**Background**

A university movement laboratory builds its own test equipment. It studies how much help people need at the knee when they walk, climb stairs and rise from a chair. For this it needs a wearable lower-limb exoskeleton with powered knees. The wearer balances and carries their own weight.

**Goals**

- Each knee gives 12 N m for two minutes of stairs or chair rises, 25 N m for a second or two, and 400 deg/s.
- The knee bends from straight to 100 degrees and never past straight. The hip is unpowered and allows 90 degrees forward, 15 back and 30 to the side, with the toes turned 15 in and 30 out.
- With the power off, the wearer can walk away.
- It records hip and knee angles and the movement of the shank.
- It fits wearers with 360 to 420 mm from hip to knee and hips 340 to 380 mm wide. The operator changes the thigh length between trials with one hand tool.

**Constraints**

- Five sets a year.
- At most 8 kg with the battery.
- At the knee, nothing stands more than 150 mm out from the thigh's skin, so that the wearer passes doors and chair arms.
- It uses the laboratory's 22.2 V, 3 Ah packs, 136 x 43 x 42 mm, and its 50 mm webbing.
- The wearer can reach a stop button. The drives stay dead until someone resets them.
- No surface within reach exceeds 60 °C, and no finger can get into the knee's end stops.
- Indoor use, dry, 15 to 30 °C.
- Cost matters moderately: this is a middle-priced laboratory device.
- The maker is a small prototype workshop. It has no budget for moulds or dies, and one technician assembles each set.

## Design

**What the knee torque does to the wearer and the frame**

I design for 30 N m, a fifth above the 25 N m asked.

- The shank straps lie 201 mm apart on the longest rail, so as a pair they press with up to 30 / 0.201 = 149 N each.
- The thigh straps are 168 mm apart at the shortest setting: 30 / 0.168 = 179 N.

They press at the front and back of the leg, where the 50 mm webbing has no foam under it: the pads are 22 mm wide and lie at the frames only. The pressure on the skin has to be worked out, and longer pads added if it is too high. The closer straps asked for at the end press harder, and how the skin bears that is to be tested. Nothing needs to reach the floor, so each leg is one chain down the outside: hip joint, telescopic thigh, knee unit, arm, fitting hinge, shank rail.

**Getting 24 : 1 beside a knee**

A flat outrunner gives 0.67 N m at 7 A and 2,000 rpm at 24 V. At 15 A it gives about 1.44 N m. A ratio near 24 is needed, and it must run backwards when the power is off.

| Choice | Option | Result |
|---|---|---|
| Reduction | One planetary stage, 24 : 1 | Ring of 23 x 18 = 414 teeth, 331 mm across at module 0.8 |
| | One belt stage, 24 : 1 | Large pulley of 576 teeth, 550 mm across |
| | Two planetary stages | Fits, but needs a second set of cut gears in ten knees a year |
| | **Belt 4 : 1, planetary 6 : 1** | Small pulley and belt are bought; one gear set |
| Hip | One side-to-side hinge | A 30 degree side step would twist the waist band |
| | Ball joint | Free, but has no fixed axis for an angle sensor |
| | **Three pins in turn** | Each swing has its own stop; flexion can be measured |

**Knee drive: needed against given**

- Rated torque: 0.67 x 24 x 0.9 = 14.5 N m. Peak: 1.44 x 24 x 0.9 = 31 N m.
- Speed: 2,000 / 24 rpm is 500 deg/s at 24 V, so about 460 at 22.2 V.
- Gears: 18, 36 and 90 teeth. Each of the three planet pins carries 30 / (3 x 0.0216) = 463 N on a needle bearing.
- Output bearings: two 40 x 52 x 7, with centres 25 mm apart. If the upper shank strap took the whole torque, it would pull with 30 / 0.157 = 191 N at the leg's middle, about 100 mm inboard of theirs. That puts 191 x 100 / 25 + 96 = 860 N on the worse one, which is rated 3.4 kN.
- Structure: two 8 mm dowels, 50 mm apart, pass the reaction into the neck at 600 N each.

The motor's axis lies 88 mm from the knee axis. At peak the belt pulls 1.44 / 0.0115 = 125 N, so two 7 mm buttresses run from the motor's pillars to the gearbox flange. The motor plate slides 1 mm inward and 1.5 mm outward to fit and tension the belt. The driver board hangs from that plate, so its encoder stays on the rotor's axis.

**Ending the bend without a finger trap**

The arm's hub is a 108 mm disc with an arc window, and a lug of the housing stands in the window. A rubber pad stands 1.8 mm proud and cushions about the last 3 degrees. Then a hard seat stops the arm at 0 and 120 degrees. The housing on one side and a shield on the other leave 1 mm gaps.

**A shank that finds its own line**

A rigid arm would force the shank into the knee's plane, so a free hinge allows 10 degrees each way. The whole knee torque crosses it. With bush centres 21.9 mm apart, each bush takes 30 / 0.0219 = 1,370 N. That rules out printed leaves. They are milled, and an aluminium core carries the torque on to the rail through two pegs.

**Thigh length and hip width**

A 42 x 24 mm bar slides in the sleeve. A sprung pin drops into nine holes 10 mm apart, giving 351 to 430 mm from hip to knee. One screw takes out the play and is slackened first. Another ends the travel. The two halves of the waist band bolt to a back plate in steps, for 330, 360 or 390 mm between the hip pads.

**Materials and processes at five sets a year**

| Pieces | Material | Process | What it asks of the shape |
|---|---|---|---|
| Hip bracket and disc, sleeve, neck, knee housing, shank rail, control box | PA12 | powder printing | 3 mm main housing walls, 0.3 mm sliding play; precise seats cut afterwards |
| Hinge leaves, hip link, connector core | 7075-T6 | milling | filleted roots, reamed bores |
| Carriers, flanges | 7075-T6 | turning, then drilling or milling | bearing seats and pilots on common axes |
| Large pulley | 7075-T6 | milling | grooves open to a small cutter |
| Sun, planets | 16MnCr5 | hobbing, hardening, grinding | stock on ground journals and bores |
| Ring gear | 42CrMo4 | turning, broaching | teeth open at both ends |
| Output arm, motor plate | 6061-T6 | laser cutting, drilling | flat; one arm serves both legs |
| Hip axle | stainless 303 | turning | all features on one axis, plus three tapped holes |
| Waist band, back plate | 5052-H32 | laser cutting; band rolled | flat blanks |

Motors, belts, small pulleys, bearings, bushes, fans, buckle, switches and fasteners are bought.

**Heat, wiring and stopping**

A 30 mm fan blows air through the housing and the motor to eight vents. A printed guard covers the aluminium motor cap with 1 mm of air between. The driver cuts the current back at 80 °C in the winding.

Power and data cables run in open clips down the thigh, with a loop above the hip for its swings and the sliding thigh. The shank's lead bows out to allow for the knee's bend. One contact of the stop button drops the motor supply until reset is pressed. A second contact shuts off both drivers.

**Assembly and service**

The gearbox is closed first and screwed to the knee base. The arm is screwed to its output and the neck to the base, then pulley and motor pod go in and the belt is tensioned. The cover follows, then the shank. The thigh slides together, the hip closes round its tongue, and each leg is pinned to the waist. To open the knee, the motor guard snaps off first, since it is wider than the cover's opening. Once the tie on the cable bracket is cut and the motor's leads are unplugged, two screws and the cable bracket's screw release the cover.

**Check against the brief**

- Five sets a year: met; no moulds or dies.
- 12 N m for two minutes: the drive gives 14; heating to be tested. Continuous torque is estimated lower, at about 11 N m.
- 25 N m briefly: the motor suffices by calculation, with 30. That the 9 mm belt takes the 125 N without jumping teeth isn't shown; it must be checked against the belt maker's rating, and a wider belt and pulleys fitted, in a deeper housing, if it falls short.
- 400 deg/s: met at 22.2 V, about 460. Below 19.2 V, near the end of the charge, it is missed, so the controller warns there and the operator ends the trial once the wearer stands safely, which gives up the last of the charge.
- Knee 0 to 100 degrees: met, 0 to 120.
- Hip: met, with 110 forward, 20 back, 90 out, toes 19 in and 36 out.
- Walking unpowered: no brake and a low ratio; drag to be tested.
- Recording: missed for two of the hip's three angles. Encoders read hip flexion and knee angle, and inertial sensors the shanks; the hip's swing to the side and its turn are not measured. Each needs an angle sensor at its pin, four in all, with more wiring at the hip; their seats have to be worked out, and that they leave the toes 15 degrees in and 30 out is to be checked. Logging is to be tested.
- Hip to knee 360 to 420 mm, one tool: met for the thigh, 351 to 430 with a hex key.
- Hips 340 to 380 mm: covered by three settings, but a wearer between two of them is up to 7.5 mm a side too wide or too narrow for 8 mm of foam. Moving one half alone adds 345 and 375 mm and halves that, with the box 7.5 mm off the middle. The fit is to be tested.
- 8 kg: the budget is 6.2 kg, but the groups add up to an estimated 7.1. Within the limit; to be weighed.
- 150 mm at the knee: met, about 130 from pad to motor leads. The 20 mm left rules out a motor body longer than 44 mm.
- Pack and webbing: met. The bay leaves 3.5 mm for swelling, and the tunnels are 52 mm wide.
- Stop and reset: met, at the belt's left front.
- 60 °C: estimated at 57 on the guard; to be tested.
- Finger-safe stops: met, with 1 mm gaps on both sides of the hub.
- Indoor use, dry, 15 to 30 °C: suited to dry rooms; the warm end to be tested with the motor's heating.
- Cost: not costed; bought parts, machining, printing and the technician's hours must be priced before release.

Weak spots I accept, except the shorter rails and the lower thigh strap:

- With both knees at rated load, the pack lasts less than 3 Ah / 14 A = 13 minutes.
- Both knees at peak draw 30 A, the main fuse's rating.
- Each rail is printed for its wearer and must end above the ankle, which lies about as far below the knee as the hip lies above it, 360 to 420 mm. The longest rail ends 390 mm below the knee; one of 468 mm would pass the longest wearer's ankle by 48 mm. Shorter wearers are still missed. The shortest needs a rail of 330 mm, on which the straps lie 201 - 60 = 141 mm apart and press with 30 / 0.141 = 213 N each. Its lower strap's frame would begin 330 - 64 = 266 mm below the knee, but the rail's seat on the connector reaches down to 268 mm, so no length is left for the bend inward to the shin. Another form for that bend has to be worked out.
- The lower thigh strap's edge lies only 16 mm above the knee axis. It must move up, clear of the hollow of the bent knee; how far is to be tried on wearers, and closer straps press harder than 179 N.
- At full length, 45 mm of the bar stays in the sleeve.
- The knee stops cannot be adjusted.

The model below still lacks the higher thigh strap, the rails for shorter wearers and the added hip sensors, and I won't release it without them.

design.py (build123d, millimetres) builds the pieces and their assembly, and ends with product, the parts list, where each made piece names the folder of its shop programs. Its other words: bodies: what moves as one, the first standing still; joins: how the copies of a body hold; joints: a tree, each at 0 in the pose drawn; stops: copies that meet at the end of a range; couples: gears, screws, belts and cables; cables: drawn only; order: each copy with the way it comes from, and how far; show: about six seconds of the product at work; stands: false if it is held, hung or bolted down; bends: pressed aside as the other moves; limbs: a latch, tab or flap that bends as part of its piece; yearly: how many are made in a year; spec: the ratings, loads, sizes and flows of such a product; drives: what moves each axis; tolerances: datums, sizes and fits that matter, by piece. Part 1 of 5:

FILE: design.py
"""Lower-limb exoskeleton: two legs, each with a hip that is free three ways, a telescopic thigh, a driven knee and a fitting hinge, on a waist belt."""
import functools
import math

from build123d import *

# The pieces of a leg are drawn as the left one, seen from outside: X to the back, Y up, Z away from the wearer; Z = 0 is the back of the knee housing.

# ---------------------------------------------------------------- axes and pose
HIP_AT = (205, 0, 739.5)
KNEE_AT = (43, -348)  # from the hip
ARM_ANGLE, ARM_LENGTH = -60, 154  # from the knee to the fitting hinge, with the leg straight
HINGE_SKEW = -8  # the fitting hinge against square to the arm
HIP_BACK, HIP_FORWARD = 20, 110
SPLAY_IN, SPLAY_OUT = 20, 90  # the leg's swing to the side
THIGH_OUT = 80
KNEE_BEND, FIT_SWING = 120, 10
LEGS = ("left", "right")
POSE = {"left": {"hip turn": 15, "hip splay": 0, "hip": 2.5, "knee": 2.5}, "right": {"hip turn": 15, "hip splay": 0, "hip": 4, "knee": 12.5}}

# ---------------------------------------------------------------- prints and fits
WALL, PLAY, LEAD_IN = 3, 0.3, 0.5
EDGE = 0.3  # chamfer of turned edges
SLIP = 0.03  # off a shaft that slides into its bore
PRESS, PRINT_PRESS, BOND = 0.02, 0.04, 0.1  # off a bore that grips a bought pin or bearing, in metal and in a print; on a bore for glue
REAM_STOCK, REAM_RUN_OUT = 0.2, 0.6  # a blind reamed hole is drilled so much smaller and deeper
CLEAR = {2: 2.4, 2.5: 2.9, 3: 3.4, 4: 4.5, 5: 5.5}  # clearance holes
CLOSE = {3: 3.1, 5: 5.1}  # drilled holes that locate by their screws
COARSE = {3: 3.6}  # ISO 273 coarse, in a print that a lip or a pilot locates on another
PIN_POSITION = 0.02  # the zone that a reamed pin hole lies in, from its piece's central bore
INSERT_LENGTH = {3: 4, 4: 6, 5: 7}
WASHERS = {4: (4.3, 9, 0.8), 5: (5.3, 10, 1)}  # ISO 7089
PILOT = {2.2: 1.7}  # for thread-forming screws
BOARD = 1.6
TIE_W, TIE_T, TIE_BRIDGE = 2.5, 1, 2.5  # cable ties, and the bridge that each goes round

# ---------------------------------------------------------------- hip
DISC_D, DISC_T = 76, 7
INNER_DISC_Z, OUTER_DISC_Z = -15, 3  # the face of each that is nearer the wearer
TONGUE_D, TONGUE_GAP = 62, 0.5
STEM_W, STEM_BLOCK = 40, (44, 80)  # from and to where the outer disc lies on the stem
DISC_SCREWS = [(0, 53), (0, 71)]
HIP_BEARING = (8, 16, 5)  # 688
HIP_PIN_R, HIP_PIN_D, HIP_PIN_L, HIP_GROOVE = 30, 6, 18, 4  # through the tongue into a groove in each disc
AXLE_D, AXLE_SHOULDER_D, AXLE_PILOT_D, AXLE_FLANGE, AXLE_TAP = 7.99, 10.5, 12, (29, 3), 12  # g6 in both bearings
AXLE_SCREW_R, AXLE_SCREWS, AXLE_SINK = 11, 3, 1.7  # they draw the tongue onto the axle's flange
DISC_HOLE_D = 10.8
MAGNET_D, MAGNET_T, MAGNET_REACH = 6, 2, 0.5  # it reaches so far into the encoder cap
CLEVIS_Z = INNER_DISC_Z + DISC_T
AXLE_FOOT = INNER_DISC_Z - MAGNET_REACH
HIP_PAD = (50, 8)  # foam, over the encoder cap

# ---------------------------------------------------------------- hinges, for the shank and for the hip
HINGE, HINGE_W, HINGE_T, HINGE_PITCH, HINGE_GAP = 50, 44, 6, 30, 4
KNUCKLE_R, HINGE_RISE, FORK_GAP, LEAF_EDGE, LEAF_HOLE, SINK_M5 = 6, 6.5, 30, 8.5, 5.3, 11.2  # the pin lies HINGE_RISE above the leaves' backs
KNUCKLE_ROOT, LEAF_FILLET, LEAF_CORNER = 3, 2.5, 2  # the radii where a knuckle runs into its leaf, in section and in plan, and at the leaf's corners
HINGE_PIN, PIN_PRESS = (6, 40), 0.03
BUSH, BUSH_FLANGE, BUSH_FLOAT = (6, 8, 8), (12, 1), 0.1  # ISO 3547: the bush is oversize for an H7 seat
KNUCKLE_W = FORK_GAP - 2 * BUSH_FLANGE[1] - BUSH_FLOAT
# The hip link turns about an upright pin on the pelvic band, and the bracket swings to the side about a level pin in the link.
BAND_Y, BAND_Z = 120, -28  # the band's middle and its outer face, from the hip axis
SPLAY_Y, SPLAY_Z, LUG_R = 100, (INNER_DISC_Z + OUTER_DISC_Z) / 2, (OUTER_DISC_Z - INNER_DISC_Z) / 2
LINK_EYE_R, LINK_FLAT, LINK_TAIL, LINK_ROUND = 7, 10, 18, 3  # the flat above the eye ends the swing outward, the tail below it the swing inward
LINK_SLOT = (14.4, 19.5)  # in the bracket: its width, and its depth below the pin

# ---------------------------------------------------------------- encoder cap, for hip and knee
ENCODER_CAP_D, ENCODER_CAP_T, ENCODER_SCREW_R = 44, 10, 17.5
ENCODER_D, ENCODER_Z, ENCODER_HOLES = 25, -4.9, [(0, 8.5), (0, -8.5)]
ENCODER_SCREWS = [(0, ENCODER_SCREW_R), (0, -ENCODER_SCREW_R)]
ENCODER_SEAT, ENCODER_ROOM_D, ENCODER_PILOT = -6, 26.5, (23, 1.2)  # the pilot's bore and height
ENCODER_HEAD_D = 6.2  # room for each screw's head
HIP_LEAD_ANGLE, KNEE_LEAD_ANGLE = -20, 75

# ---------------------------------------------------------------- thigh sleeve and latch, from the hip axis
SLEEVE_W, SLEEVE_Y, SLEEVE_Z, SLEEVE_ROUND = 54, (-173, -42), (-4, 32), (8, 13)
BAR_W, BAR_Z, BAR_ROUND, BAR_TOP = 42, (2, 26), 5, -48
SPINE_W, SPINE_Z = 29, 22  # inside the sleeve, under the latch
FRAME_W, FRAME_Y, FRAME_Z = 22, (-143, -44), 35
RECESS_W, RECESS_Z, BRIDGE_Y, BRIDGE_Z = 13, 29.5, (-108, -62), 33.4
SCOOP_AT, SCOOP_SIZE = (6, -125), (11, 18)
SCOOP_Y, SCOOP_RAMP = (-132, -110), [(8, 24), (14, 28.5)]  # where the scoop runs on under the blade, and X and Z along its floor
SPRING_W, SPRING_T, SPRING_BEND_Y, SPRING_TIP_Y = 12, 0.8, -59, -142
SPRING_TAB, SPRING_DIP, SPRING_R, SPRING_SCREW = 11, 10, 4, 7  # the root tab dips into its seat
SPRING_PRELOAD, SPRING_BOW = 8, 2.5  # bent so many degrees further than it sits, the blade presses with 7 N and bows toward the floor
INDEX_Y, INDEX_D, INDEX_L, INDEX_PITCH, LATCH_LIFT = -137, 5, 11, 10, 3
INDEX_TIP, INDEX_TAP, INDEX_HOLE, INDEX_GUIDE = 0.8, 6.5, 5.5, 6.2  # the pin's chamfer and thread, its holes in the plate and in the sleeve
INDEX_PLATE_W, INDEX_PLATE_T, INDEX_PLATE_Z, INDEX_PLATE_Y = 30, 2.5, 19, (-188, -51)
INDEX_SCREWS, SINK_M3 = [(-9, -62), (9, -62), (0, -169)], 6.7
CLAMP_Y, CLAMP_BOSS_D, CLAMP_BOSS_Z, CLAMP_SCREW_L = -152, 16, 34, 14
KEEP_Y, KEEP_Z = -165, 12  # the screw that keeps the bar in
CABLE_CLIPS, CLIP_X, CLIP_MOUTH, POWER_Z, BUS_Z = (-100, -125), 31, 2.2, 7, 12

# ---------------------------------------------------------------- neck, from the knee axis
NECK_X, NECK_Z, NECK_FOOT, NECK_SHOULDER = (-52, -11), -23, 46, 164
NECK_SCREWS = [(x, y) for x in (-41, -21) for y in (67, 91)]
NECK_DOWEL, NECK_DOWELS, NECK_DOWEL_Z = (8, 20), [(-31, 54), (-31, 104)], 7  # they take the drive's reaction, and end so deep in the base
GUARD_R, GUARD_LOBE, GUARD_Z = 27, (0, 82, 6), (-16, -10.5)  # it carries the knee's encoder
SHIELD_Z, SHIELD_LOBES, SHIELD_RECESS_D, SHIELD_GAP = (-11, -8), [(10, 82, 6), (-40, 82, 6)], 42, 1  # the plate over the arm's hub and over the gap that the arm closes on the neck

# ---------------------------------------------------------------- knee housing
# Round the outline: a point of the cover's face, the point of the rim below it, and how far the base's floor lies inside the rim.
HOUSING = [((67, -13), (67, -13), 3), ((64, 12), (64, 12), 3), ((56, 40), (56, 40), 3), ((45, 68), (45, 68), 5), ((33, 95), (33, 95), 8), ((11, 117), (11, 116), 10),
           ((-16, 128), (-16, 127), 12), ((-45, 122), (-45, 122), 14), ((-64, 102), (-64, 101), 13), ((-76, 78), (-80, 77), 13), ((-85, 47), (-92, 45), 12), ((-97, 20), (-97, 18), 11),
           ((-92, -6), (-92, -12), 12), ((-66, -30), (-74, -43), 12), ((-35, -51), (-43, -59), 10), ((0, -64), (-8, -68), 5), ((30, -66), (28, -68), 3), ((55, -47), (55, -48), 3)]
RIM_Z, FACE_Z, LIP_T, LIP_H, FACE_ROUND = 14, 47, 2, 2.5, 1.5
ROOF_Z = FACE_Z - WALL
CREASE_AT, CREASE_ANGLE, CREASE_SLOPE = (-65, 12), 16, 9  # the front lobe falls away from here
COVER_SCREWS, BRACKET_SCREW, PILLAR_D = [(-67, 78), (-31, -42)], (45, 39), 8
KEEPER_SCREWS, KEEPER_W, KEEPER_Z = [(-29, 17), (-57, 12)], 9, 39
PROBE_HOLE, PROBE_D = (-68, 8), 4.5
DRAIN, DRAIN_D = ((-53, -46, 35), 238), 3  # in the front wall, and which way that faces
PRY_SLOT, PRY_SIZE = ((-80, 77), 153), (10, 1.5)  # in the seam
TIE_SLOTS, TIE_SLOT = [(16, 15), (30, 18)], (10, 2.6, 100)
PLUG_RECESS_AT, PLUG_RECESS, PLUG_WINDOW = (26, -35), (42, 12, 15), 11
NOTCHES = [(-20, 127, 80), (63, 15, -10)]  # where cables enter, and which way each notch points
NOTCH_W, NOTCH_H = 12, 11
KNEE_TIE_SPOT, KNEE_TIE = (-22.6, 119.8, 20.8), (8.4, 3.1)  # the saddle under the cables from the box, and their bundle
PHASE_TIE_SPOT, PHASE_TIE, PHASE_PITCH = (52, 55, 15.4), (3.6, 8.2), 2.7  # radius, angle and height of the saddle that keeps the motor's leads under the belt
NECK_PAD_Z, ENCODER_LEAD_HOLE = 5, (11, 95)
RIB_ANGLES = (150, 175, 200, 225)
# Two buttresses take the belt's pull: they run from the motor's pillars to the rim of the gearbox's outer flange
BUTTRESS_W, BUTTRESS_Z, BUTTRESS_LEAD = 7, 28, 1.5  # the lead-in also clears the large pulley
BUTTRESS_WINDOW, BUTTRESS_WINDOW_Z = (47.5, 59), 24  # the radii and the top of the way for the motor's leads and their plug
BUTTON_WALL, BUTTON_PITCH, BUTTON_D, BUTTON_PANEL, BUTTON_TABS = ((-95, 7, 26), 191), 17, 7, 2.5, 4  # the right cover only
# The knee's stops lie shut in between the base and the neck's shield: a lug on the base stands in a window of the arm's round hub.
HUB_R, STOP_WINDOW, STOP_CORNER = 54, (21.5, 50), 2  # radii
STOP_LUG, STOP_ANGLES = (22, 48), (150, 210)  # its radii, and its faces for the bent and the straight leg
STOP_PAD, STOP_PAD_R, STOP_PROUD, STOP_BULGE = (18, 10, 6), 32.5, 1.8, 0.6  # 90 Shore A
FENCE_R, FENCE_ANGLES, FENCE_TOP, LEDGE_Z = (48, 49.8), (-55, 5, 45), 39.5, (25, 27.4)  # between the belt and the signal leads; from its middle angle on it bridges the motor's leads
SIGNAL_TIE_SPOT, SIGNAL_TIE = (36, 58, LEDGE_Z[1]), (5.2, 3.1)  # the saddle under the sensors' and the thermistor's leads
# The fan, 30 x 30 x 10, blows through the housing and the motor to the pod's vents
FAN_AT, FAN_SLOTS, FAN_SLOT, FAN_SLOT_PITCH = (-66, 12, 6), 5, 3.2, 4.8  # its seat, and its inlet in the base's floor
FAN_S, FAN_T, FAN_P, FAN_HOLE, FAN_BORE, FAN_HUB = 30, 10, 24, 3.2, 27.6, 16  # frame, screws, duct and hub
FAN_BLADES, FAN_ARMS, FAN_ARM = 7, 3, (3.4, 1.8)

# ---------------------------------------------------------------- planetary stage, 6 : 1
MODULE, SUN_TEETH, PLANET_TEETH, PLANETS, BACKLASH = 0.8, 18, 36, 3, 0.05
RING_TEETH = SUN_TEETH + 2 * PLANET_TEETH
GEAR_RATIO = 1 + RING_TEETH / SUN_TEETH
ORBIT = MODULE * (SUN_TEETH + PLANET_TEETH) / 2
GEAR_Z, GEAR_W, SUN_W = 17, 8, 9  # middle plane and face widths
RING_D, RING_W, RING_PILOT_D, RING_SCREW_R, RING_SCREWS, RING_DOWEL = 89, 11, 76, 41, 6, (3, 20)
MAIN_BEARING, SUN_BEARING, NEEDLE_BEARING = (40, 52, 7), (10, 19, 5), (6, 10, 8)  # 6808, 6800, HK0608
MAIN_BORE, SUN_BORE, MAIN_JOURNAL = MAIN_BEARING[1] - PRESS, SUN_BEARING[1] + PRESS / 2, MAIN_BEARING[0] + PRESS / 2  # N7, H7, k5
END_FLOAT, PIN_SPARE = 0.1, 0.4  # so that the screws load neither a pair of bearings nor the pins' ends
FLANGE_BOSS_D, FLANGE_LIP_D, FLANGE_LIP, FLANGE_ROOM_D, FLANGE_PILOT = 64, 49, 1, 57, 1.2
SEAT_Z = FLANGE_LIP + MAIN_BEARING[2]
CARRIER_D, CARRIER_GAP, CARRIER_SHOULDER_D, CARRIER_RELIEF, PLANET_ROOM_D, SUN_ROOM_D = 55, 9.2, 43, 0.3, 32, 21
CARRIER_SCREW_R, CARRIER_SCREW_Z, CARRIER_TAP = 15.5, 27.5, 8
PLANET_PIN, PIN_RUN_OUT, SHIM = (6, 16), 4.6, (6, 12, 0.5)  # the pins' holes are drilled on through the webs
CARRIER_PILOT_D, CARRIER_PILOT = 52, 1.5  # centres the halves on each other
SPIGOT_D, OUTPUT_PCD, OUTPUT_SCREWS, OUTPUT_TAP, OUTPUT_DOWEL = 12, 30, 6, 7.5, (4, 10)
PIN_SLIP_D, DOWEL_SLIP_D = PLANET_PIN[0] + SLIP, OUTPUT_DOWEL[0] + SLIP  # pins and dowels are tight in the inner carrier, and outer carrier and arm slide onto them
SUN_SHOULDER_D, SUN_END_Z, SUN_SEAT, SUN_JOURNAL, SUN_NOSE = 12, 41, 5, 10.01, 9.98
KEY, KEY_SHAFT_DEPTH, KEY_HUB_DEPTH = (8, 3), 1.8, 1.4  # DIN 6885 A
CIRCLIP_GROOVE, CIRCLIP_T = (9.6, 1.1), 1  # DIN 471
SPACER_D = 12.5

# ---------------------------------------------------------------- belt stage, 4 : 1, HTD 3M
BELT_PITCH, BELT_W, BELT_TEETH, BELT_BACK, BELT_LAND = 3, 9, 123, 0.8, 0.38
BELT_TOOTH = [(0.35, 1.15), (0.65, 0.95), (0.85, 0.55), (0.95, 0)]  # half a tooth: along the belt, depth
SMALL_TEETH, LARGE_TEETH = 24, 96
GROOVE_D, GROOVE_DEPTH, GROOVE_FLANK, GROOVE_TIP = 1.8, 1.3, 15, 0.3  # root, depth, flank angle and tip radius of ISO 13050 H3M
BELT_RATIO = LARGE_TEETH / SMALL_TEETH
MOTOR_ANGLE, CENTRES = 105, 87.77  # the centres that the 369 mm belt gives
PULLEY_Z, PULLEY_WEB, PULLEY_RIM_D, PULLEY_HUB_D, PULLEY_HUB_Z = (28.5, 38.5), 3, 83, 20, 29
PULLEY_WINDOWS, PULLEY_WINDOW_D, PULLEY_WINDOW_R = 6, 20, 26
BELT_Z = sum(PULLEY_Z) / 2
SMALL_FACE, SMALL_FLANGE, SMALL_HUB = 10.3, (26, 1.2), (16, 7.5)

# ---------------------------------------------------------------- motor pod, from the motor axis with X away from the knee
POD_D, POD_BORE, CAP_Z, CAP_T, CAP_PILOT = 76, 62, (69.5, 75), 3, 1.5
CAP_D, CAP_REBATE = 75, (73.5, 1.2)  # the guard's barbs catch in the rebate
CAP_GUARD_D, CAP_GUARD_T, CAP_ROUND, CAP_AIR = 79, 1.5, 2, 1  # CAP_AIR: its gap over the hot cap
CAP_BARBS, CAP_BARB, CAP_TUBE = 3, (0.5, 10), (6.4, 9)  # each barb's catch and width, and the tubes round the screws' heads
VENTS, VENT_W, VENT_Z = 8, 5, (49, 65)
VENT_POCKET, VENT_POCKET_Z = (14, 3.5), (60, 68)  # inside the collar, it leads the motor's air to each vent
AIR_HOLE_D, AIR_HOLE_R, AIR_HOLES = 9, 22.5, (75, 145, 180, 215, 285)  # in the motor plate
LEAD_GUARD_R, LEAD_GUARD_Z, LEAD_GUARD_T, LEAD_GUARD_X = 14.5, 25, 1.2, -14  # the cup round the small pulley: its inside, underside, wall and open end
LEAD_GUARD_SCREWS, LEAD_GUARD_EAR, LEAD_GUARD_SLEEVE = [(23, 6), (23, -6)], (8, 2), (13, 18)  # the sleeve's bore and foot, round the magnet holder
LEAD_GUARD_NOTCH = (-6.5, 3.5), 17, 29.6  # X, Y and Z of the room for the driver's converter, on either side
TIE_R, TIE_ANGLES = 34.5, (22.5, 112.5)  # between the vents
MOTOR_TURN, MOTOR_PCD, LEAD_HOLE_R, LEAD_HOLE = 22, 25, 25, (15, 9)
MOTOR_D, MOTOR_BASE_D, MOTOR_H, MOTOR_SHAFT, MOTOR_FLAT, STATOR_D, STATOR_SLOTS, POLES = 60, 56, 24, (8, 51), 3.5, 52, 24, 28
MOTOR_Z = CAP_Z[1] - CAP_T
MOTOR_PLATE_Z, MOTOR_PLATE_T, MOTOR_PLATE_BORE, EAR_SPOTS, EAR_ROUND, EAR_WEB = 39, 3, 30, [(-21, 41), (-37, 38)], 6, 5
TENSION, POD_GAP = (-1, 1.5), 0.5  # how far the pod slides toward the knee and away from it, and its room in the cover
HOLDER_D, HOLDER_Z = 11, (16.8, 26.5)
BRACKET_T, BRACKET_W, BRACKET_TIP, BRACKET_TIE, PLUG_AT, PLUG = 4, 12, (88, 49), (7.8, 5.7), (50, 74, 20), (15, 19, 7)
MOTOR_PLUG, MOTOR_PLUG_RUN, MOTOR_PLUG_ALONG = (22, 5.3, 11.6), [(121, -34, 33), (70, 15, 19.5)], 42  # in the last run of the motor's leads

# ---------------------------------------------------------------- boards
DRIVER_X, DRIVER_W, DRIVER_ROUND, DRIVER_HOLES = (-40, 28), 62, (3, 18), [(19, 20), (19, -20), (-10, 25.5), (-10, -25.5)]
# The driver hangs from the motor plate on standoffs, so that its encoder slides with the rotor
STANDOFF_M = 3  # thread, major diameter
STANDOFF_L = 25  # length
STANDOFF_AF = 5.5  # width across flats
STANDOFF_DEPTH = 8  # thread depth from each end; half of L where it runs right through
DRIVER_Z = MOTOR_PLATE_Z - STANDOFF_L - BOARD
DRIVER_PLUGS = {"power": (17, 0), "motor": (-36.6, 0), "bus": (13.5, -11), "buttons": (1, -27), "sensor": (1, -13), "encoder": (1, 13), "heat": (13.5, 11), "fan": (22.5, 11.5)}
WIRE_HOLE, POWER_PITCH, BRIDGE_PITCH = 2.15, 6, 11.6  # the solder holes for the supply and for the motor's leads
SENSOR_AT, SENSOR_X, SENSOR_W, SENSOR_HOLES, SENSOR_PLUG, SENSOR_LAMPS = ((10, -6), -44), (-5, 50), 24, [(0, 0), (22, 0)], 39, [(11, 9.5), (11, -9.5)]
ENCODER_PLUG, SENSOR_INLET, SHANK_PLUG = 7, 45, -15  # along each board
SHANK_BOARD_AT, SHANK_BOARD, SHANK_BOARD_PITCH, SHANK_BOARD_LIFT = ((70, -244), -92), (50, 19), (44, 13), 1.5
FILM = (14, 13, 1)
MAIN_BOARD, MAIN_BOARD_PITCH, MAIN_BOARD_AT = (120, 68), (112, 60), (0, 23, 10.5)
MAIN_PROPS = [(-32, -21), (-34, -6), (30, -21), (46, -6)]  # under the plugs and fuses
MAIN_PLUGS = {"battery": (-40, -27), "switch": (34, -27), "charge": (-24, -5), "heat": (-33, -6.3), "stop": (-42, 1),
              "power": (53, -14), "bus": (54, -1), "hip": (54, 10)}  # the last three on both sides
SH_PITCH, GH_PITCH, PH_PITCH = 1, 1.25, 2  # JST plugs

# ---------------------------------------------------------------- arm, block and rail, from the knee axis
ARM_W, ARM_Z, ARM_T, ARM_FILLET = 60, -7, 6, 6
ARM_HOLE = (-20, 0)  # from the hinge
BLOCK_Z = (ARM_Z, 6)
BLOCK_SIDE = [(10, -192, -52), (63, -269, 3), (79, -265, 3), (143, -222, -60), (91, -155, 21)]  # arcs round its outline, from the front edge
NUT_ROOM, NUT_WINDOW = (10, 4), 8  # each of the leaf's nuts lies in a room up to that Z, and its end shows through a window
CORE_Z, CORE_RIM, CORE_ROUND = (-16, ARM_Z + ARM_T), 1.8, 4  # the aluminium core inside the block
TONGUE_W = 14  # of the core, in the hinge's gap
FINGER_X, FINGER_Y = (-22, 14), (22.2, 27)  # of the core, on both sides of the hinge
BLOCK_SCREWS = [(88, -171), (71, -229)]
RAIL_X, RAIL_W, RAIL_END_W, RAIL_T, RAIL_RIB = 54, 27, 22, 14, 2.5
RAIL_SHORTER = 78  # than 468: each rail is printed for its wearer, and this is the longest, which ends 390 below the knee; shorter ones need another bend
RAIL_FACE = [(-404 + RAIL_SHORTER, -35), (-379 + 0.8 * RAIL_SHORTER, -32.5), (-331 + 0.4 * RAIL_SHORTER, -23), (-282, -16), (-235, -13), (-188, -13)]  # Y and Z along the outer face
RAIL_TOP, RAIL_END = (-125, -24), -468 + RAIL_SHORTER
RAIL_POCKET, RAIL_POCKET_DEPTH = (-398 + RAIL_SHORTER, -284), 4
RAIL_RECESS, RAIL_RECESS_DEPTH = ((43, 58), (-279, -196)), 1.5
RAIL_CAP_HOLE, RAIL_CAP_HOLE_D = (44, -127.3), 2
LATTICE_T, WINDOW_H, ANCHOR_DEPTH = 3.5, 55, 12
RAIL_PAD_X, RAIL_PAD_Y, RAIL_SCREWS = (60, 81), (-268, -190), [(71, -258), (71, -200)]
PEG_D, PEG_TAP, PEG_SEAT_Z, RAIL_SCREW_Z = 10, 10, -16.5, -20  # the core's two pegs pass the knee's torque to the rail

# ---------------------------------------------------------------- straps, as they lie round the wearer
STRAP_W, STRAP_T, TUNNEL, PAD = 50, 1.5, (4.8, 52), (22, 50, 5)
GRIP_PLATE, GRIP_SCREWS, GRIP_SINK = (14, 32, 2.5), [(0, -11), (0, 11)], 0.3  # two screws draw it onto the strap in each tunnel
ANCHOR_BACK = 5  # from the strap to the face that takes the pad
LOOP_WIRE, LOOP_PITCH = 3, 12
HOOK_TAB = (75, 20)  # hook tape, sewn under each strap's free end, and how far it stands out beyond that
# Each: its frame, the middle of its tunnel, its tilts about Z and X, the arcs that it lies on (back, outward, radius), and how far its two ends lap.
STRAPS = {"Upper thigh strap": ("thigh", (0, -139, -10), (8, -5), [(-14, -94, 72), (18, -40, 40), (-39, -84, 84)], (114, 130)),
          "Lower thigh strap": ("knee", (-32, 41, -28), (2, 0), [(-8, -64, 52), (14, -30, 30), (-26, -58, 58)], (131, 125)),
          "Upper shank strap": ("shank", (RAIL_X, -157, -29), (-6, 0), [(-14, -58, 47), (15, -22, 22), (-40, -52.5, 52.5)], (70, 91)),
          "Lower shank strap": ("shank", (RAIL_X, -436 + RAIL_SHORTER, -44), (-8, 8), [(-6, -42, 32), (14, -18, 18), (-30, -37, 37)], (60, 120))}

# ---------------------------------------------------------------- waist belt and control box
BELT_HALF, BELT_FRONT, BELT_REAR, BELT_CORNERS = 186, 105, 95, (40, 70)  # 360 between the hip pads
BELT_SLANT = 40  # each front corner is cut off by a flat, so far each way
BAND_T, BAND_TAILS, LINER = 3, (55, 94), (80, 10)  # each half of the pelvic band, its straight ends at the front and the back, and its foam
WIDTH_STEP, WIDTH_HOLES = 15, range(2, 7)  # each half goes a step in or out on the back plate: 330 to 390 between the hip pads
BACK_PLATE_W, CLINCH_HOLE, LINER_HOLE = 166, 6.4, 10
STOP_CABLE_D, BAND_TIE_SPOT = 4, (18, 18)  # the stop button's cable is tied on the band's upper edge, through this hole behind the hip
BUCKLE, BUCKLE_BARS, BELT_TAIL = (92, 57, 10), [(37, -0.75), (44, 0.75)], 80  # a ladder lock in each half: the belt goes round the first bar and pinches its own tail under the second
BOX_W, BOX_Y, BOX_Z, BOX_WALL, BOX_ROUND = 190, (-69, 62), (3, 56), 2.5, 8
BOX_FOOT, BOX_FOOT_X, BOX_FOOT_Z, BAND_SCREW_PITCH = (44, 50), 4 * WIDTH_STEP, -4, 30
BOX_SCREWS = [(x * (BOX_W / 2 - 6), y) for x in (-1, 1) for y in (BOX_Y[0] + 6, BOX_Y[1] - 6)]
BOX_TIE_SPOT, BOX_TIE = (87, 8, 17.9), (17, 4.2)  # on both sides
LID_RIBS, LID_RIB_H, LID_PANEL = ((-66, -32, 2, 66), (4, 26, 48)), 4, 1.5  # the ribs' X and Y, and how much thicker the lid is over the pack
LID_VENTS = range(12, 53, 8), [(9, 21), (31, 43)]  # their X, and from and to in Y
BATTERY, BATTERY_ROOM, BATTERY_PADS = (136, 43, 42), 3.5, (-35, 35)  # the pack floats on foam, with so much room to swell on all four sides
BAY_NOTCH = (-41, -21), 30  # for the pack's leads: its Y and its floor
CHARGE_X, SWITCH_X, SWITCH_Z, BOX_CABLE_HOLE, BOX_CABLE_AT = -70, 69, 30, (22, 7), (8, 20)
# The charge socket, GX12
GX_RING = 2  # pins on the circle
GX_MID = 0  # pins in the middle, 0 or 1
GX_PC = 5.4  # pins' circle
GX_PIND = 1  # pin diameter
GX_THREAD = 12  # thread, pitch 1 mm
GX_FRONT = 9.5  # from the panel's back to the front end
GX_FLANGE = 15  # flange diameter
GX_FT = 2  # flange thickness
GX_REAR = 12  # diameter behind the flange
GX_BACK = 6.5  # from the panel's back to the insert's end
GX_CUP = 3.5  # length of the solder cups
GX_L = 19.5  # length overall
GX_INSIDE = 9.6  # bore for the plug
GX_NUT = 14  # nut across flats
GX_NUTT = 2  # nut thickness
STOP_POD, STOP_POD_SCREW_PITCH, STOP_BUTTON_Z, RESET_X, STOP_TIE_SPOT = (54, 50, 31), (40, 30), 16, -17, (18, 0, 22)  # at the belt's left front, in the wearer's sight and reach
BELT_CLAMP_T = 9  # at the right front it holds the belt on the band, as the stop pod does at the left


# ================================================================ features
AXIS = [(0, 0)]
UP = (Align.CENTER, Align.CENTER, Align.MIN)
OVER = Rot(180, 0, 0)


def polar(r, angle):
    return r * math.cos(math.radians(angle)), r * math.sin(math.radians(angle))


def around(r, count, first=0):
    return [polar(r, first + 360 * k / count) for k in range(count)]


def grid(dx, dy):
    return [(x * dx / 2, y * dy / 2) for x in (-1, 1) for y in (-1, 1)]


def moved(place, spots):
    return [tuple((place * Pos(*spot)).position)[:2] for spot in spots]


def post(d, z0, z1, spots=AXIS, mode=Mode.ADD):
    with Locations(*[(x, y, min(z0, z1)) for x, y in spots]):
        Cylinder(d / 2, abs(z1 - z0), align=UP, mode=mode)


def hole(d, z0, z1, spots=AXIS, lead=0):
    """A hole from z0 to z1, with a lead-in at z0."""
    post(d, z0, z1, spots, Mode.SUBTRACT)
    if lead:
        with Locations(*[Pos(x, y, z0) * (OVER if z1 < z0 else Pos()) for x, y in spots]):
            Cone(d / 2 + lead, d / 2, lead, align=UP, mode=Mode.SUBTRACT)


def insert_hole(m, z, way, spots, deeper=1):
    """For a heat-set insert that goes in at z, and room for the screw's tip."""
    hole(m + 1, z, z + way * INSERT_LENGTH[m], spots)
    hole(m + 0.4, z, z + way * (INSERT_LENGTH[m] + deeper), spots)


def tapped_hole(m, pitch, z, way, depth, spots):
    """A blind thread with the tap drill's run-out and point below it."""
    core, end = m - pitch, z + way * (depth + 3 * pitch)
    hole(m, z, z + way * depth, spots)
    hole(core, z, end, spots)
    with Locations(*[Pos(x, y, end) * (OVER if way < 0 else Pos()) for x, y in spots]):
        Cone(core / 2, 0, 0.3 * core, align=UP, mode=Mode.SUBTRACT)


def reamed_hole(d, z, way, depth, spots, drilled=None):
    hole(d, z, z + way * depth, spots, EDGE)
    hole(round(d) - REAM_STOCK, z, z + way * (drilled or depth + REAM_RUN_OUT), spots)


def block(xs, ys, zs, mode=Mode.ADD):
    with Locations((sum(xs) / 2, sum(ys) / 2, sum(zs) / 2)):
        Box(abs(xs[1] - xs[0]), abs(ys[1] - ys[0]), abs(zs[1] - zs[0]), mode=mode)


def both(size):
    return -size / 2, size / 2


def slab(face, z0, z1, mode=Mode.ADD, plane=Plane.XY):
    extrude(plane.offset(z0).location * face, amount=z1 - z0, dir=plane.z_dir, mode=mode)


def chamfered(corners, size=EDGE):
    """A half section (diameter, z), counter-clockwise, as (radius, z) with its outside corners broken."""
    points, out = [Vector(d / 2, z) for d, z in corners], []
    for a, b, c in zip(points[-1:] + points[:-1], points, points[1:] + points[:1]):
        square = (b - a).normalized().cross((c - b).normalized()).Z > 0.99
        cut = square and b.X > 0 and min((b - a).length, (c - b).length) > 2.4 * size
        out += [b + (a - b).normalized() * size, b + (c - b).normalized() * size] if cut else [b]
    return [(round(p.X, 4), round(p.Y, 4)) for p in out]


def turned(section, mode=Mode.ADD):
    revolve(Plane.XZ.location * Face(Wire.make_polygon(section)), axis=Axis.Z, mode=mode)


def heading(a, b):
    """The way of the tangent from circle a to circle b; a positive radius is a left turn."""
    return math.atan2(b[1] - a[1], b[0] - a[0]) - math.asin((b[2] - a[2]) / math.hypot(b[0] - a[0], b[1] - a[1]))


def beside(circle, way, left=0):
    """Where a path round the circle heads that way, or a point to the left of it."""
    return circle[0] + (circle[2] - left) * math.sin(way), circle[1] - (circle[2] - left) * math.cos(way)


def wrapped(circles, laps=None):
    """The arcs (circle, way in, way out) of a path round the circles: closed, or open with its ends lapping so many degrees."""
    ways = [heading(a, b) for a, b in zip(circles, circles[1:])]
    first, last = [heading(circles[-1], circles[0])] * 2 if laps is None else (ways[0] - math.copysign(math.radians(laps[0]), circles[0][2]), ways[-1] + math.copysign(math.radians(laps[1]), circles[-1][2]))
    return [(c, a, a + (b - a) % math.copysign(2 * math.pi, c[2])) for c, a, b in zip(circles, [first] + ways, ways + [last])]


def joined(runs):
    """The face inside arcs (three points) and corners (one point), with straight lines between them."""
    edges = []
    for run, following in zip(runs, runs[1:] + runs[:1]):
        edges += [Edge.make_three_point_arc(*run)] if len(run) == 3 else []
        edges += [Edge.make_line(run[-1], following[0])] if math.dist(run[-1], following[0]) > 1e-6 else []
    face = Face(Wire(edges))
    return face if face.normal_at().Z > 0 else -face


def outline(circles):
    """The face inside a band laid counter-clockwise round circles (x, y, radius); radius 0 is a corner, a negative one a hollow."""
    return joined([[beside(c, way) for way in ((a, (a + b) / 2, b) if c[2] else (a,))] for c, a, b in wrapped(circles)])


def rounded(xs, ys, low, high=None):
    """A rectangle with the corner radius low at its lower edge and high at its upper."""
    high = high or low
    return outline([(xs[0] + low, ys[0] + low, low), (xs[1] - low, ys[0] + low, low), (xs[1] - high, ys[1] - high, high), (xs[0] + high, ys[1] - high, high)])


def slot(a, b, width):
    return outline([(*a, width / 2), (*b, width / 2)])


def polygon(*points):
    return Face(Wire.make_polygon(points))


def arc_slot(r, start, end, width):
    with BuildSketch() as sketch:
        SlotArc(CenterArc((0, 0), r, start, end - start), width)
    return sketch.face()


def sector(radii, start, end):
    angles = (start, (start + end) / 2, end)
    return joined([[polar(radii[1], angle) for angle in angles], [polar(radii[0], angle) for angle in angles[::-1]]])


def tooth_flank(teeth, inner, outer, thicker):
    """Points (radius, degrees from the tooth's middle) up an involute flank of 20 degrees."""
    pitch = MODULE * teeth / 2
    base = pitch * math.cos(math.radians(20))
    involute = lambda r: math.tan(math.acos(min(base / r, 1))) - math.acos(min(base / r, 1))
    half = (math.pi * MODULE / 2 + thicker) / (2 * pitch) + involute(pitch)
    start = max(inner, base)
    return [(r, math.degrees(half - involute(r))) for r in ([inner] if inner < base else []) + [start, (start + outer) / 2, outer]]


def gear_face(teeth, inner, outer, thicker, first=0):
    flank, runs = tooth_flank(teeth, inner, outer, thicker), []
    for k in range(teeth):
        up, down = [[polar(r, first + 360 * k / teeth + side * a) for r, a in flank] for side in (-1, 1)]
        runs += [[p] for p in up[:-3]] + [up[-3:], down[:-4:-1]] + [[p] for p in down[:-3]]
    return joined(runs)


def cut_teeth(teeth, z0, z1):
    """Hobbed teeth on a blank, the first on X."""
    pitch = MODULE * teeth / 2
    slab(gear_face(teeth, pitch - 1.25 * MODULE, pitch + MODULE + 0.05, -BACKLASH), z0, z1, Mode.INTERSECT)


def right_hand(make):
    with BuildPart() as part:
        add(mirror(make(), Plane.XZ, mode=Mode.PRIVATE))
    return part.part


# ================================================================ frames
ALONG_Y = Plane(origin=(0, 0, 0), x_dir=(1, 0, 0), z_dir=(0, -1, 0))  # a sketch's y is Z, and it rises toward -Y
ALONG_X = Plane.YZ
LEFT_HIP = Plane(origin=HIP_AT, x_dir=(0, 1, 0), z_dir=(1, 0, 0)).location
QUARTER, FLAT = Rot(0, 0, 90), Rot(90, 0, 0)
LEAF_PIN = Pos(0, 0, HINGE_RISE) * Rot(-90, 0, 0)  # in a leaf's frame, Z along the pin
SWIVEL = Pos(0, BAND_Y, BAND_Z)
LINK = SWIVEL * Pos(0, 0, HINGE_RISE) * Rot(0, -90, 0)  # X outward from the upright pin, Y up
LINK_EYE = (SPLAY_Z - BAND_Z - HINGE_RISE, SPLAY_Y - BAND_Y)
SPLAY_PIN = LINK * Pos(*LINK_EYE)


def hip_turn(leg):
    return LINK * Rot(0, POSE[leg]["hip turn"], 0) * LINK.inverse()


def hip_splay(leg):
    return SPLAY_PIN * Rot(0, 0, POSE[leg]["hip splay"]) * SPLAY_PIN.inverse()


SIDE = LEFT_HIP * (hip_turn("left") * hip_splay("left")).inverse()  # the hip's frame with the leg plumb and straight ahead
FRONT_CIRCLE = (BELT_HALF - BELT_CORNERS[0] - BELT_SLANT, BELT_CORNERS[0] - BELT_FRONT, BELT_CORNERS[0])
LEFT_CIRCLES = [FRONT_CIRCLE, (FRONT_CIRCLE[0] + BELT_SLANT, FRONT_CIRCLE[1] + BELT_SLANT, BELT_CORNERS[0]), (BELT_HALF - BELT_CORNERS[1], BELT_REAR - BELT_CORNERS[1], BELT_CORNERS[1])]
# Seats on the belt, in the waist's frame: X along the belt, Y up, Z outward from the webbing's middle.
HIP_SEAT = QUARTER * FLAT * Pos(0, 0, BELT_HALF)
BOX_SEAT = Rot(0, 0, 180) * FLAT * Pos(0, 0, BELT_REAR)
FRONT_SEAT = Pos(FRONT_CIRCLE[0] + BELT_SLANT / 2, FRONT_CIRCLE[1] + BELT_SLANT / 2) * Rot(0, 0, 45) * FLAT * Pos(0, 0, BELT_CORNERS[0])
WAIST = SIDE * SWIVEL * Pos(0, 0, STRAP_T / 2) * HIP_SEAT.inverse()  # X to the wearer's left, Y to the back
HALVES = [WAIST, WAIST * Rot(0, 180, 0)]  # turned over, the left half of the waist serves the right
STOP_POD_SCREWS = grid(*STOP_POD_SCREW_PITCH)
BOX_FOOT_SCREWS = [(foot + x, y) for foot in (-BOX_FOOT_X, BOX_FOOT_X) for x, y in grid(2 * WIDTH_STEP, BAND_SCREW_PITCH)]
UPPER_LEAF, LOWER_LEAF = grid(HINGE_PITCH, HINGE_PITCH)[:2], grid(HINGE_PITCH, HINGE_PITCH)[2:]
FRONT_HOLES, SWIVEL_HOLES = [FRONT_SEAT * Pos(*spot) for spot in STOP_POD_SCREWS], [HIP_SEAT * Pos(*spot) for spot in UPPER_LEAF]
BACK_HOLES = [BOX_SEAT * Pos(-k * WIDTH_STEP, y) for k in WIDTH_HOLES for y in both(BAND_SCREW_PITCH)]
TIE_HOLES = [HIP_SEAT * Pos(BAND_TIE_SPOT[0], side * BAND_TIE_SPOT[1]) for side in (-1, 1)]
GRIP_HOLES = [FLAT.inverse() * Pos(*spot) for spot in GRIP_SCREWS]
BACK_PLATE_AT = WAIST * BOX_SEAT * Pos(0, 0, -STRAP_T / 2)
BOX_AT = BACK_PLATE_AT * Pos(0, 0, BAND_T - BOX_FOOT_Z)
STOP_POD_AT, BELT_CLAMP_AT = [half * FRONT_SEAT for half in HALVES]
GEAR = Rot(0, 0, MOTOR_ANGLE)
POD = GEAR * Pos(CENTRES, 0, 0)
ARM = Rot(0, 0, ARM_ANGLE)
HINGE_ON_ARM = Pos(ARM_LENGTH, 0, 0) * Rot(0, 0, HINGE_SKEW)  # X across the pin, down the leg
HINGE_AT = ARM * HINGE_ON_ARM
HINGE_AXIS_Z, LEAVES = ARM_Z - HINGE_RISE, Pos(0, 0, ARM_Z) * OVER
FROM_HIP = Pos(-KNEE_AT[0], -KNEE_AT[1], 0)  # the hip's frame in the knee's
SENSOR = Pos(*SENSOR_AT[0]) * Rot(0, 0, SENSOR_AT[1])
SHANK_SENSOR = Pos(*SHANK_BOARD_AT[0]) * Rot(0, 0, SHANK_BOARD_AT[1])
SPRING_ROOT = Pos(0, SPRING_BEND_Y, RECESS_Z - SPRING_R) * Rot(-SPRING_DIP, 0, 0) * Pos(0, 0, SPRING_R)  # on the seat of the root tab
KEEP_SCREW = Pos(SLEEVE_W / 2, KEEP_Y, KEEP_Z) * Rot(0, 90, 0)
BUTTONS = Pos(*BUTTON_WALL[0]) * Rot(0, 0, BUTTON_WALL[1]) * Rot(0, 90, 0)
BUTTON_SPOTS = [(0, -BUTTON_PITCH / 2), (0, BUTTON_PITCH / 2)]
BOX_TOP = Pos(0, BOX_Y[1], SWITCH_Z) * Rot(-90, 0, 0)
STOP_POD_TOP, STOP_TIE_AT = Pos(0, STOP_POD[1] / 2, STOP_BUTTON_Z) * Rot(-90, 0, 0), Pos(*STOP_TIE_SPOT) * OVER
STOP_TIE = (STOP_CABLE_D + 0.4, STOP_CABLE_D + 0.1)
KNEE_TIE_AT, SIGNAL_TIE_AT = Pos(*KNEE_TIE_SPOT) * QUARTER, Pos(*SIGNAL_TIE_SPOT) * QUARTER
PHASE_TIE_AT = Rot(0, 0, PHASE_TIE_SPOT[1]) * Pos(PHASE_TIE_SPOT[0], 0, PHASE_TIE_SPOT[2]) * QUARTER
BRACKET_END = Pos(*BRACKET_TIP, FACE_Z) * Rot(0, 0, math.degrees(heading((*BRACKET_SCREW, 0), (*BRACKET_TIP, 0))))  # X along the bracket
# The lug's two faces: X along each, and the side of it that the lug lies on.
KNEE_STOPS = [(Rot(0, 0, STOP_ANGLES[1]), -1), (Rot(0, 0, STOP_ANGLES[0]), 1)]
FAN_SCREWS = moved(Pos(*FAN_AT), grid(FAN_P, FAN_P)[::3])
AXLE_SPOTS = around(AXLE_SCREW_R, AXLE_SCREWS)
BOX_TIES = [Pos(side * BOX_TIE_SPOT[0], *BOX_TIE_SPOT[1:]) for side in (-1, 1)]
EARS = [(x, side * y) for side in (1, -1) for x, y in EAR_SPOTS]
TIE_SPOTS = [polar(TIE_R, side * angle) for side in (1, -1) for angle in TIE_ANGLES]
RING_SPOTS, RING_DOWEL_SPOT = around(RING_SCREW_R, RING_SCREWS, 180 / RING_SCREWS), [(RING_SCREW_R, 0)]
PLANET_SPOTS, CARRIER_SPOTS = around(ORBIT, PLANETS), around(CARRIER_SCREW_R, PLANETS, 180 / PLANETS)
OUTPUT_SPOTS, OUTPUT_DOWEL_SPOTS = around(OUTPUT_PCD / 2, OUTPUT_SCREWS, 180 / OUTPUT_SCREWS), around(OUTPUT_PCD / 2, 2)
INDEX_SPOTS = [(0, INDEX_Y + shift) for shift in range(0, THIGH_OUT + 1, INDEX_PITCH)]


def anchor_at(strap, turned_too=True):
    """The frame of a strap's tunnel: X along the strap, Y across it, Z outward."""
    _, at, (about_z, about_x), *_ = STRAPS[strap]
    return Pos(*at) * Rot(about_x, 0, 0) * Rot(0, 0, about_z * turned_too)


def grip_holes(place):
    """For the two screws that draw the grip plate onto the strap, from the wearer's side."""
    with Locations(place):
        hole(CLEAR[3], -ANCHOR_BACK, 0, GRIP_SCREWS)
        hole(SINK_M3, -ANCHOR_BACK - 1, GRIP_SINK - ANCHOR_BACK, GRIP_SCREWS)
        hole(CLEAR[3], GRIP_SINK - ANCHOR_BACK, 0, GRIP_SCREWS, (SINK_M3 - CLEAR[3]) / 2)


def anchor(place, width, height, depth):
    """A block with a tunnel for the webbing and its grip plate."""
    with Locations(place):
        block(both(width), both(height), (-ANCHOR_BACK, depth))
        block(both(width + 20), both(TUNNEL[1]), (-STRAP_T / 2, TUNNEL[0] - STRAP_T / 2), Mode.SUBTRACT)
    grip_holes(place)


def encoder_seat(z, angle):
    """The ring that centres an encoder cap on the face at z, and the holes for its screws."""
    post(ENCODER_ROOM_D - 0.1, z, z - ENCODER_PILOT[1])
    hole(ENCODER_PILOT[0], z, z - ENCODER_PILOT[1])
    insert_hole(3, z, 1, moved(Rot(0, 0, angle), ENCODER_SCREWS), 1.5)

def tie_saddle(place, bundle, height):
    """The cables lie on it along X."""
    with Locations(place):
        block(both(TIE_W + 3.5), both(bundle[0]), (-height, 0))
        block(both(TIE_W + 0.8), both(bundle[0]), (-TIE_BRIDGE - TIE_T - 0.8, -TIE_BRIDGE), Mode.SUBTRACT)


# ================================================================ hip
def hip_disc_blank(z):
    with BuildPart() as disc:
        post(DISC_D, z, z + DISC_T)
        fillet(disc.edges().filter_by(GeomType.CIRCLE), 1.5)
    return disc.part


def bearing_seat(z, way):
    """For a 688 that goes in at z; the shoulder touches its outer ring only."""
    bore, outside, width = HIP_BEARING
    hole(outside - PRINT_PRESS, z, z + way * width, lead=LEAD_IN)
    hole(outside - 2.5, z, z + way * (width + 0.6))
    hole(DISC_HOLE_D, z, z + way * DISC_T)


def stop_groove(z, way):
    spare = math.degrees(PLAY / HIP_PIN_R)
    slab(arc_slot(HIP_PIN_R, -90 - HIP_FORWARD + spare, -90 + HIP_BACK - spare, HIP_PIN_D + 2 * PLAY), z, z + way * HIP_GROOVE, Mode.SUBTRACT)


@functools.cache
def make_hip_bracket_left():
    width, depth = LINK_SLOT
    near, far = [polar(reach, SPLAY_IN - 90) for reach in (LINK_FLAT, depth)]  # the wall that meets the link's tail
    with BuildPart() as bracket:
        add(hip_disc_blank(INNER_DISC_Z))
        slab(rounded(both(STEM_W), (0, STEM_BLOCK[1]), 6), INNER_DISC_Z, CLEVIS_Z)
        slab(rounded(both(STEM_W), STEM_BLOCK, 6), CLEVIS_Z, OUTER_DISC_Z)
        # the fork round the hip link
        foot = sum(STEM_BLOCK) / 2 - SPLAY_Y
        slab(outline([(0, 0, LUG_R), (-LUG_R, foot, 0), (LUG_R, foot, 0)]), *both(STEM_W), plane=Plane(SPLAY_PIN))
        slab(polygon((-depth, depth), (-depth, -depth), (far[0], -depth), far, near, (near[0], -LINK_EYE_R), (depth, -LINK_EYE_R), (depth, depth)), *both(width), Mode.SUBTRACT, Plane(SPLAY_PIN))
        with Locations(SPLAY_PIN, SPLAY_PIN * OVER):
            hole(BUSH[1] - PRINT_PRESS, width / 2, STEM_W / 2, lead=EDGE)
        bearing_seat(CLEVIS_Z, -1)
        stop_groove(CLEVIS_Z, -1)
        insert_hole(5, OUTER_DISC_Z, -1, DISC_SCREWS, 3.5)
        encoder_seat(INNER_DISC_Z, HIP_LEAD_ANGLE)
        hole(8 + PLAY, OUTER_DISC_Z, OUTER_DISC_Z - 3, [(0, sum(STEM_BLOCK) / 2)], LEAD_IN)
    return bracket.part


def make_hip_bracket_right():
    return right_hand(make_hip_bracket_left)


def link_face():
    """Seen along the level pin: the knuckle, the tail, and the eye with the flat above it."""
    (x, y), half, r, fillet_r = LINK_EYE, KNUCKLE_W / 2, LINK_ROUND, LEAF_FILLET
    inner, outer = x - LINK_EYE_R, x + LINK_EYE_R
    return outline([(-KNUCKLE_R, half, 0), (-KNUCKLE_R, -half, 0), (inner - fillet_r, -half - fillet_r, -fillet_r), (inner + r, y - LINK_TAIL + r, r), (x, y - LINK_TAIL, 0),
                    (x + fillet_r, y - LINK_EYE_R - fillet_r, -fillet_r), (x, y, LINK_EYE_R), (outer - r, y + LINK_FLAT, r), (KNUCKLE_R, half - r, r)])


def make_hip_link():
    """Flat, about Z = 0: turned over, it serves the right leg."""
    reach = LINK_EYE[0] + LINK_EYE_R + 1
    with BuildPart() as link:
        slab(link_face(), -KNUCKLE_R, KNUCKLE_R)
        slab(outline([(0, 0, KNUCKLE_R), (reach, -KNUCKLE_R, 0), (reach, KNUCKLE_R, 0)]), *both(2 * HINGE), Mode.INTERSECT, ALONG_Y)
        hole(HINGE_PIN[0] - PIN_PRESS, KNUCKLE_R, 0, [LINK_EYE], EDGE)
        hole(HINGE_PIN[0] - PIN_PRESS, -KNUCKLE_R, 0, [LINK_EYE], EDGE)
        with Locations(FLAT, FLAT * OVER):
            hole(BUSH[1], KNUCKLE_W / 2, 0, lead=EDGE)
    return link.part


@functools.cache
def make_hip_disc_left():
    """The outer cheek of the hip."""
    with BuildPart() as disc:
        add(hip_disc_blank(OUTER_DISC_Z))
        slab(rounded(both(STEM_W), (0, STEM_BLOCK[1]), 6), OUTER_DISC_Z, OUTER_DISC_Z + DISC_T)
        post(8, OUTER_DISC_Z - 2.5, OUTER_DISC_Z, [(0, sum(STEM_BLOCK) / 2)])  # pilot
        bearing_seat(OUTER_DISC_Z, 1)
        stop_groove(OUTER_DISC_Z, 1)
        hole(CLEAR[5], OUTER_DISC_Z, OUTER_DISC_Z + DISC_T, DISC_SCREWS)
    return disc.part


def make_hip_disc_right():
    return right_hand(make_hip_disc_left)


AXLE_END, HIP_TONGUE = OUTER_DISC_Z + HIP_BEARING[2] - 0.3, (CLEVIS_Z + TONGUE_GAP, OUTER_DISC_Z - TONGUE_GAP)
AXLE_FLANGE_Z = HIP_TONGUE[1] - AXLE_FLANGE[1]
# Its shoulders bear on the two inner rings, and its screw clamps the outer bearing against steel.
AXLE_SECTION = chamfered([(0, AXLE_FOOT + MAGNET_T), (MAGNET_D + 0.1, AXLE_FOOT + MAGNET_T), (MAGNET_D + 0.1, AXLE_FOOT), (AXLE_D, AXLE_FOOT), (AXLE_D, CLEVIS_Z), (AXLE_SHOULDER_D, CLEVIS_Z),
                          (AXLE_SHOULDER_D, HIP_TONGUE[0]), (AXLE_PILOT_D - SLIP, HIP_TONGUE[0]), (AXLE_PILOT_D - SLIP, AXLE_FLANGE_Z), (AXLE_FLANGE[0], AXLE_FLANGE_Z), (AXLE_FLANGE[0], HIP_TONGUE[1]),
                          (AXLE_SHOULDER_D, HIP_TONGUE[1]), (AXLE_SHOULDER_D, OUTER_DISC_Z), (AXLE_D, OUTER_DISC_Z), (AXLE_D, AXLE_END), (0, AXLE_END)])


def make_hip_axle():
    with BuildPart() as axle:
        turned(AXLE_SECTION)
        tapped_hole(5, 0.8, AXLE_END, -1, AXLE_TAP, AXIS)
        hole(3, AXLE_FLANGE_Z, HIP_TONGUE[1], AXLE_SPOTS)
    return axle.part


def make_encoder_cap():
    with BuildPart() as cap:
        post(ENCODER_CAP_D, -ENCODER_CAP_T, 0)
        chamfer(cap.edges().sort_by(Axis.Z)[0], 1)
        hole(ENCODER_ROOM_D, 0, 1.5 - ENCODER_CAP_T, lead=LEAD_IN)
        post(5.5, 1.5 - ENCODER_CAP_T, ENCODER_Z, ENCODER_HOLES)
        hole(PILOT[2.2], ENCODER_Z, -ENCODER_CAP_T, ENCODER_HOLES)
        hole(COARSE[3], 0, -ENCODER_CAP_T, ENCODER_SCREWS)
        hole(ENCODER_HEAD_D, -ENCODER_CAP_T, ENCODER_SEAT, ENCODER_SCREWS)
        block((0, ENCODER_CAP_D), both(7), (1.5 - ENCODER_CAP_T, 0), Mode.SUBTRACT)  # way for the lead
    return cap.part
